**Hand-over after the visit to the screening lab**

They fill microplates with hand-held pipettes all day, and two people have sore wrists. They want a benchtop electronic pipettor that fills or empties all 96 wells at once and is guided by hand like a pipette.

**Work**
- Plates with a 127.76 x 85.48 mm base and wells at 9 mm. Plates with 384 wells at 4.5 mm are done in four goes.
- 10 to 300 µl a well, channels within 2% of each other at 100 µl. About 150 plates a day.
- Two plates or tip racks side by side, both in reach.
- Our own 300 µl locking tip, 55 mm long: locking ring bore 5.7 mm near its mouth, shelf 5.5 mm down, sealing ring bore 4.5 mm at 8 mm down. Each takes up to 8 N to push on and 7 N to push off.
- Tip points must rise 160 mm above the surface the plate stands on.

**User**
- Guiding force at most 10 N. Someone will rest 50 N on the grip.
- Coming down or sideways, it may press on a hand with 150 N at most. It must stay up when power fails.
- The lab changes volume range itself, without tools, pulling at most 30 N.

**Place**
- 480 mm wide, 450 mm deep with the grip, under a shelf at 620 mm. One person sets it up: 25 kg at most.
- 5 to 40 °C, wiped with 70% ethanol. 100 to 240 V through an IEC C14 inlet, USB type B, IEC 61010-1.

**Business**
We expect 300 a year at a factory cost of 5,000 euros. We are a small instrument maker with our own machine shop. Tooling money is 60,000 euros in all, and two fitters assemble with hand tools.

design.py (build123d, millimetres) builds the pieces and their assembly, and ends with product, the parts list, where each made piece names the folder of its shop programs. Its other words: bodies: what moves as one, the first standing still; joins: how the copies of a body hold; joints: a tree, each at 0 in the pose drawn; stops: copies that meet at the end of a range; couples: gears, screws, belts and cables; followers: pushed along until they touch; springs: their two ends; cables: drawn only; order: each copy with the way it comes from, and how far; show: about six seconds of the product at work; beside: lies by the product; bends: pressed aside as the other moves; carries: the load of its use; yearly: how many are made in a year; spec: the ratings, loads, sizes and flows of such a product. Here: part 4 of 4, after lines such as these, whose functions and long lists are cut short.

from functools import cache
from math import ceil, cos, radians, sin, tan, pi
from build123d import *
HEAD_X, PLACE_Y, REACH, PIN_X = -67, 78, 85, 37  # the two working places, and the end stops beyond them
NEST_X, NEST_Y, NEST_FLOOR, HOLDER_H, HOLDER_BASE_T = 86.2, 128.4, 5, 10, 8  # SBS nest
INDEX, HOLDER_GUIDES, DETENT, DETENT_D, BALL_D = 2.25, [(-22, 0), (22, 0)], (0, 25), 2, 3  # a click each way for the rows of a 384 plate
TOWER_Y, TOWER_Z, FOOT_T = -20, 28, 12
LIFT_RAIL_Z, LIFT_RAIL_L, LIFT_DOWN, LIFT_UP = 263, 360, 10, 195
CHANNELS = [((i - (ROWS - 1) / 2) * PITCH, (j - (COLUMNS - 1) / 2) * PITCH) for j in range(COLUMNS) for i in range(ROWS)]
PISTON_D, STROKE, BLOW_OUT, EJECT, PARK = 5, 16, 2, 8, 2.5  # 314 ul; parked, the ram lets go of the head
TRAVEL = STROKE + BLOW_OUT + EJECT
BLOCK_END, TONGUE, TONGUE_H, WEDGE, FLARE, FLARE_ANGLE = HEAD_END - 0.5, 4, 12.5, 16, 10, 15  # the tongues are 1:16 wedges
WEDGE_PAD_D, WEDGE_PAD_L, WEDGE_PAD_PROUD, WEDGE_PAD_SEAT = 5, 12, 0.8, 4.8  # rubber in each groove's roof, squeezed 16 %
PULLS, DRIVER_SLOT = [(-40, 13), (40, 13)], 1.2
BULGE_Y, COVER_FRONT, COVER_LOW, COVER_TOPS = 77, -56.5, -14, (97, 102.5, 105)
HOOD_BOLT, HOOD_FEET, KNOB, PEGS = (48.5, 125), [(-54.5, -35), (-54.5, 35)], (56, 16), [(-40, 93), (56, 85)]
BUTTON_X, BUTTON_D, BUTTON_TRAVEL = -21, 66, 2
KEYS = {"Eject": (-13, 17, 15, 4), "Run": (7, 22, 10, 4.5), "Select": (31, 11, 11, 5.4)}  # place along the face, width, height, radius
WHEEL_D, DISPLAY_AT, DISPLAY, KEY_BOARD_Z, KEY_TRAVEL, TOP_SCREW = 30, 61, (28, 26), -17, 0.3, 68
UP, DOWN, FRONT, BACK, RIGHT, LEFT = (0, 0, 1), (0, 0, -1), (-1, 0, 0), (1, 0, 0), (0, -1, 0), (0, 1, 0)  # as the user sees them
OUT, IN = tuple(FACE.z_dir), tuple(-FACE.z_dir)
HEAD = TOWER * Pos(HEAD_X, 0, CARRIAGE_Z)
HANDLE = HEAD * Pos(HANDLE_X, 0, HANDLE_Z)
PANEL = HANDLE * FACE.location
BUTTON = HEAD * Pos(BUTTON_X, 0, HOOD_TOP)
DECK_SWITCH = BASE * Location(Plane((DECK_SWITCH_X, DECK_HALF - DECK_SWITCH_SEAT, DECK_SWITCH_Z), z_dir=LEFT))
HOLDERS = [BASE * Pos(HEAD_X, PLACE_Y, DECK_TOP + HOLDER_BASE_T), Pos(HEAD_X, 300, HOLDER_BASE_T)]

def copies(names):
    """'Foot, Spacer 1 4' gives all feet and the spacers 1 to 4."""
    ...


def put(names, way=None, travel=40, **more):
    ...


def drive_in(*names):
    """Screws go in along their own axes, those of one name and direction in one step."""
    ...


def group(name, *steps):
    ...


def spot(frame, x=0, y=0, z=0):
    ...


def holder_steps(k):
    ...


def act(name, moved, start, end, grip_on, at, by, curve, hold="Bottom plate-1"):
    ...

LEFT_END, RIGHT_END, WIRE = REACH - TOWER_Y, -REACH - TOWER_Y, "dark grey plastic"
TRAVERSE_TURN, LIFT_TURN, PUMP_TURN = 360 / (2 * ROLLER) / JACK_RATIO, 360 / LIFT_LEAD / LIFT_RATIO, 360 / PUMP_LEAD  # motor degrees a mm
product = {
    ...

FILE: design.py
    "order": [  # cables are laid, tied and plugged before each cover goes on
        put("Bottom plate"), put("Foot", DOWN), put("Front rail, Front block", UP), put("Rear rail, Rear block", UP),
        put("Front rail screw 5 7", UP), put("Front rail screw 1 4", UP, aside=dict.fromkeys(copies("Front block"), [0, 100, 0])), put("Rear rail screw 7 12", UP), put("Rear rail screw 1 6", UP, aside={"Rear block-1": [0, 80, 0]}),
        put("Dowel 1 2", UP), put("Power supply", UP), put("Earth terminal 1 2", UP), put("Deck chain 1", UP), put("Belt anchor", UP, 60), *drive_in("Supply screw", "Earth screw 1 2", "Chain screw 1", "Anchor screw"), put("Block pad", UP),
        group("tower", put("Foot plate"), put("Deck chain 2", UP), *drive_in("Chain screw 2"),
              *[s for k, name in enumerate(("Motor pulley", "Lift pulley"), 1) for s in (
                  group(f"servo {k}", put(f"Servo {k}, Servo shaft {k}"), put(f"Servo plate {k}", DOWN), *drive_in(f"Servo screw {4 * k - 3} {4 * k}"), put(name, DOWN), put(f"Set screw {k}", BACK)), put(f"@servo {k}", UP))],
              put("Jack bearing 1, Jack bearing inner 1", UP), put("Jack bearing 2, Jack bearing inner 2", DOWN), put("Jack shaft", UP, 60), put("Jack pulley", DOWN), put("Belt roller", UP), put("Set screw 3 4", BACK, 10),
              put("Idler spacer", UP), put("Idler 1, Idler inner 1", UP), put("Idler 2, Idler inner 2", UP), *drive_in("Idler screw", "Servo plate screw"),
              group("spindle", put("Lift screw"), group("cage", put("Nut cage"), group("nut", put("Lift nut"), put("Trip spring", DOWN)), put("@nut", FRONT)), put("@cage", UP, 360),
                    put("Bearing housing", DOWN, 60), *[put(f"Thrust bearing {k}, Thrust bearing inner {k}", DOWN, 50) for k in (2, 1)], put("Lock nut", DOWN)),
              put("@spindle", UP), *drive_in("Housing screw"), put("Screw pulley", DOWN), put("Set screw 5", BACK, 10),
              group("upright", put("Upright"), put("Lift rail, Lift block", FRONT), put("Lift rail screw 5 9", FRONT),
                    put("Lift rail screw 1 4", FRONT, aside=dict.fromkeys(copies("Lift block"), [0, 0, 180])), put("Sensor 1", BACK), put("Sensor nut 1", BACK),
                    put("Grommet", FRONT), put("Tie mount 1 2", BACK), put("Lift chain 1", FRONT), put("Spacer 1 4", BACK), put("Main board", BACK), *drive_in("Tie screw 1 2", "Chain screw 3", "Main board screw")),
              put("Cross plate", BACK), put("Lift chain 2", BACK), *drive_in("Lift nut screw", "Chain screw 4"), put("@upright", path=[[8, 0, 0], [0, 0, 480]]), put("End stop 3 4", FRONT), *drive_in("Upright screw", "Lift block screw", "Lift stop screw"),
              put("Short sensor 1", UP), put("Sensor nut 3", UP), put("Gusset 1", LEFT), put("Gusset 2", RIGHT), *drive_in("Gusset screw", "Gusset foot screw"), put("Top plate", UP), *drive_in("Top plate screw"), put("Top bearing, Top bearing inner", UP),
              put("Jack belt", in_place="wound"), put("Lift belt", in_place="wound"),  # endless belts, slipped over the flanges with the servos slackened
              put("Front panel", path=[[-7, 0, 0], [0, 0, 490]]), *drive_in("Panel foot screw", "Panel top screw")),
        put("@tower", UP, 60), *drive_in("Front block screw", "Rear block screw"),
        put("Traverse belt", in_place="threaded"), put("Belt loop", in_place="threaded"), put("Belt clamp", FRONT, 10), *drive_in("Clamp screw"), put("End stop 1 2", UP), *drive_in("Traverse stop screw"),
        group("deck", put("Deck"), put("Deck pin", UP), put("Mains inlet, Rocker", BACK), put("Deck switch, Deck plunger", LEFT), put("Earth terminal 3", DOWN), *drive_in("Earth screw 3"),
              group("usb", put("USB board"), put("USB socket", UP)), put("@usb", path=[[0, 5, 0], [0, 0, -60]]), *drive_in("USB screw")),
        put("@deck", UP, 80), *drive_in("Deck screw"),
        group("carriage", put("Motor plate"), put("Guide bush", UP), put("Stepper, Pump screw", UP, 60), *drive_in("Stepper screw"), put("Sensor 2", UP, 50), put("Sensor nut 2", DOWN),
              group("ram", put("Ram"), put("Magnet", DOWN), put("Pump nut", UP), *drive_in("Pump nut screw")), put("@ram", DOWN, 60), put("Ram guide", UP, 60),
              put("Rear wall", DOWN), put("Front wall", DOWN), *drive_in("Motor plate screw"), put("Wedge pad 1", FRONT), put("Wedge pad 2", BACK),
              put("Spacer 5 8", UP), put("Driver board", UP), put("Tie mount 3", UP), *drive_in("Driver board screw", "Tie screw 3"),
              put("Load cell", FRONT), *drive_in("Cell screw"), put("Strain gauge 1", UP), put("Strain gauge 2", LEFT), put("Dowel 3 6", LEFT), put("Dowel 7 10", RIGHT),
              put("Left plate", LEFT), put("Right plate", RIGHT), *drive_in("Wall screw"), put("Peg bush", RIGHT), put("Short sensor 2", LEFT), put("Sensor nut 4", LEFT)),
        put("@carriage", FRONT, 60), *drive_in("Arm screw"), group("shroud", put("Shroud"), put("Shoulder", UP, 70)), put("@shroud", UP, 510), *drive_in("Shroud screw"), put("Cap", UP), *drive_in("Cap screw"),
        group("hood", put("Hood"), put("Cell cover", FRONT), *drive_in("Cell cover screw"), put("Button switch, Button plunger", UP), put("Button spring", UP), put("Button", UP), put("Button ring", DOWN), *drive_in("Button screw")),
        put("Hood spacer 1", LEFT), put("Hood spacer 2", RIGHT), put("@hood", FRONT, 230), *drive_in("Hood screw", "Hood foot screw"),
        group("handle", put("Front shell"), put("Face plate", FRONT), put("Display", OUT), put("Touch wheel", OUT),
              group("keys", put("Key board"), *[put(f"Key switch {k}, Key stem {k}", OUT) for k in (1, 2, 3)]), put("@keys", IN), *drive_in("Key board screw"), put("Eject key, Run key, Select key", OUT),
              put("Spine", BACK), *drive_in("Grip screw"), put("Back shell", BACK), put("Collar", DOWN), put("Handle connector", LEFT), *drive_in("Grip back screw", "Grip top screw")),
        put("@handle", UP, 20), *drive_in("Spine screw"),
        group("head", put("Cylinder block"), put("Tip fitting", DOWN), put("Piston seal", UP), put("Seal plate", UP), *drive_in("Seal plate screw"), put("Stripper", DOWN), put("Stripper spring", UP), put("Push rod", UP, 60),
              group("pistons", put("Piston plate"), put("Piston", UP), put("Piston pad", UP), put("Drive plate", UP), put("Keeper", UP), *drive_in("Drive plate screw", "Keeper screw")),
              put("@pistons", UP), put("Head guide", UP, 60), put("Pull stud", RIGHT)),
        put("@head", RIGHT, 140), group("cover", put("Side cover"), put("Bumper", LEFT)), put("@cover", RIGHT), put("Knob", RIGHT), *holder_steps(1), *holder_steps(2), put("Microplate", path=[[0, 0, 8], [-160, 0, 0]]),
        put("Cord clip", UP), put("Cord socket", BACK), put("Wall plug", UP)],
    "show": [{"move": {"lift motor": 25 * LIFT_TURN, "pump motor": -STROKE * PUMP_TURN}, "seconds": 0.8}, {"move": {"traverse motor": (PLACE_Y - TOWER_Y) * TRAVERSE_TURN}, "seconds": 1},
             {"move": {"lift motor": -LIFT_DOWN * LIFT_TURN}, "seconds": 1.1}, {"move": {"pump motor": 0, "run key": KEY_TRAVEL}, "seconds": 0.8}, {"move": {"lift motor": 50 * LIFT_TURN, "run key": 0}, "seconds": 1.8},
             {"move": {"traverse motor": (-PLACE_Y - TOWER_Y) * TRAVERSE_TURN}, "seconds": 1.2}, {"move": {"pump motor": -TRAVEL * PUMP_TURN, "eject key": KEY_TRAVEL}, "seconds": 1.1}],
    "beside": copies("Holder base 2"),
    "carries": [{"on": ["Plate holder-1"], "newtons": 920}],
    "spec": {
        "size": [None, None, 540], "grams": 21000, "volts": 230, "watts": 100, "range_c": [5, 40], "wetted": ["Microplate-1"], "meets": ["water"],  # it takes 100 to 240 V, and has the 120 V cord
        "mates": [["Plate holder-1", "SBS nest"], ["Microplate-1", "SBS plate"], ["Microplate-1", "wells 96"], ["Cylinder block-1", "pitch 9"]],
        "work": [{"drive": "lift motor", "by": "motor", "out": "lift", "travel": LIFT_DOWN + LIFT_UP, "newtons": 920, "rated": 490},  # 96 tips pressed on, at the servo's peak torque
                 {"drive": "traverse motor", "by": "motor", "out": "traverse", "travel": 2 * REACH, "newtons": 20, "rated": 150},  # its steady torque
                 {"drive": "pump motor", "by": "motor", "out": "pistons", "travel": TRAVEL, "newtons": 410, "rated": 300}],  # 32 tips at 7 N, 96 seals at 1.6 N and the springs, at the stepper's running torque
        "loads": [{"joint": "lift", "newtons": 920}, {"on": "Back shell-1", "newtons": 50, "way": list(DOWN), "at": spot(HANDLE, 12, 0, 70)}],
        "flows": [{"of": "air", "bar": 0.1, "in": spot(HEAD, *CHANNELS[0], -17), "out": spot(HEAD, *CHANNELS[0], 20), "bore": 1.5}],
        "acts": [
            act("plate in nest", "microplate", 8, 0, "Microplate-1", spot(HOLDERS[0], -41, 0, NEST_FLOOR + 9), [["Microplate-1", "Plate holder-1"]], [[8, -0.6], [0.2, -0.6], [0, 0]]),
            act("index holder", "index 1", 0, INDEX, "Plate holder-1", spot(HOLDERS[0], -52, 30, 5), [["Plunger ball-1", "Plate holder-1"], "spring of the bought ball plunger"], [[0, 5], [0.5, 3.5], [1.1, 1.5], [1.8, -0.5], [INDEX, 0]]),
            # The hand only bends the load cell; each of its bridges sets the speed of one servo, which moves the load
            act("steer sideways", "traverse", 0, LEFT_END, "Back shell-1", spot(HANDLE, 0, -16, 50), copies("Load cell, Strain gauge 2, Servo 1"), [[0, 1], [10, 3], [LEFT_END - 10, 3], [LEFT_END, 1]]),
            act("steer up", "lift", 0, LIFT_UP, "Back shell-1", spot(HANDLE, 0, -16, 50), copies("Load cell, Strain gauge 1, Servo 2"), [[0, 1], [10, 3], [LIFT_UP - 10, 3], [LIFT_UP, 1]]),
            {"act": "tip on", "mate": "maker's locking tip 300", "from": 0, "to": 5.5, "grip": "Tip fitting-1", "at": spot(HEAD, *CHANNELS[0], -9), "hold": "Bottom plate-1", "source": "worked",
             "by": ["the tip's locking ring, which the lift's servo pushes over the lobes"], "curve": [[0, 0], [2.5, 1], [4.6, 8], [5.2, 3], [5.5, 8]]},
            act("key press", "button", 0, BUTTON_TRAVEL, "Button-1", spot(BUTTON, 0, 0, 14.5), ["Button spring-1"], [[0, 3], [BUTTON_TRAVEL, 4]]),
            act("key press", "deck plunger", 0, 2, "Deck plunger-1", spot(DECK_SWITCH, 0, 0, 4.5), ["spring of the bought switch"], [[0, 3], [2, 4]]),
            *[act("key press", f"{k.lower()} key", 0, KEY_TRAVEL, f"{k} key-1", spot(PANEL, 0, KEYS[k][0], 0.8), ["click dome of the bought switch"], [[0, 0.7], [0.15, 3.5], [0.25, 1.8], [KEY_TRAVEL, 4]]) for k in ("Select", "Run", "Eject")],
            act("undo cover knob", "knob", 0, 2700, "Knob-1", spot(HEAD, KNOB[0], -BULGE_Y - 6, KNOB[1] + 9.5), [["Knob-1", "Side cover-1"]], [[0, 150], [30, 5], [2700, 2]]),
            act("take off cover", "cover", 0, 25, "Side cover-1", spot(HEAD, 0, -BULGE_Y + 1, COVER_LOW + 1), [["Side cover-1", f"Peg bush-{k}"] for k in (1, 2)], [[0, 12], [4, 3], [6, 0.2], [25, 0.1]]),
            act("slide head out", "head", 0, 135, "Pull stud-1", spot(HEAD, PULLS[0][0] + 5.5, -BLOCK_END - 7, PULLS[0][1]),
                [["Cylinder block-1", other] for other in copies("Wedge pad, Rear wall, Front wall")], [[0, 20], [WEDGE * WEDGE_PAD_PROUD / 2, 11], [WEDGE * WEDGE_PAD_PROUD, 7], [110, 7], [135, 0]])]},
}
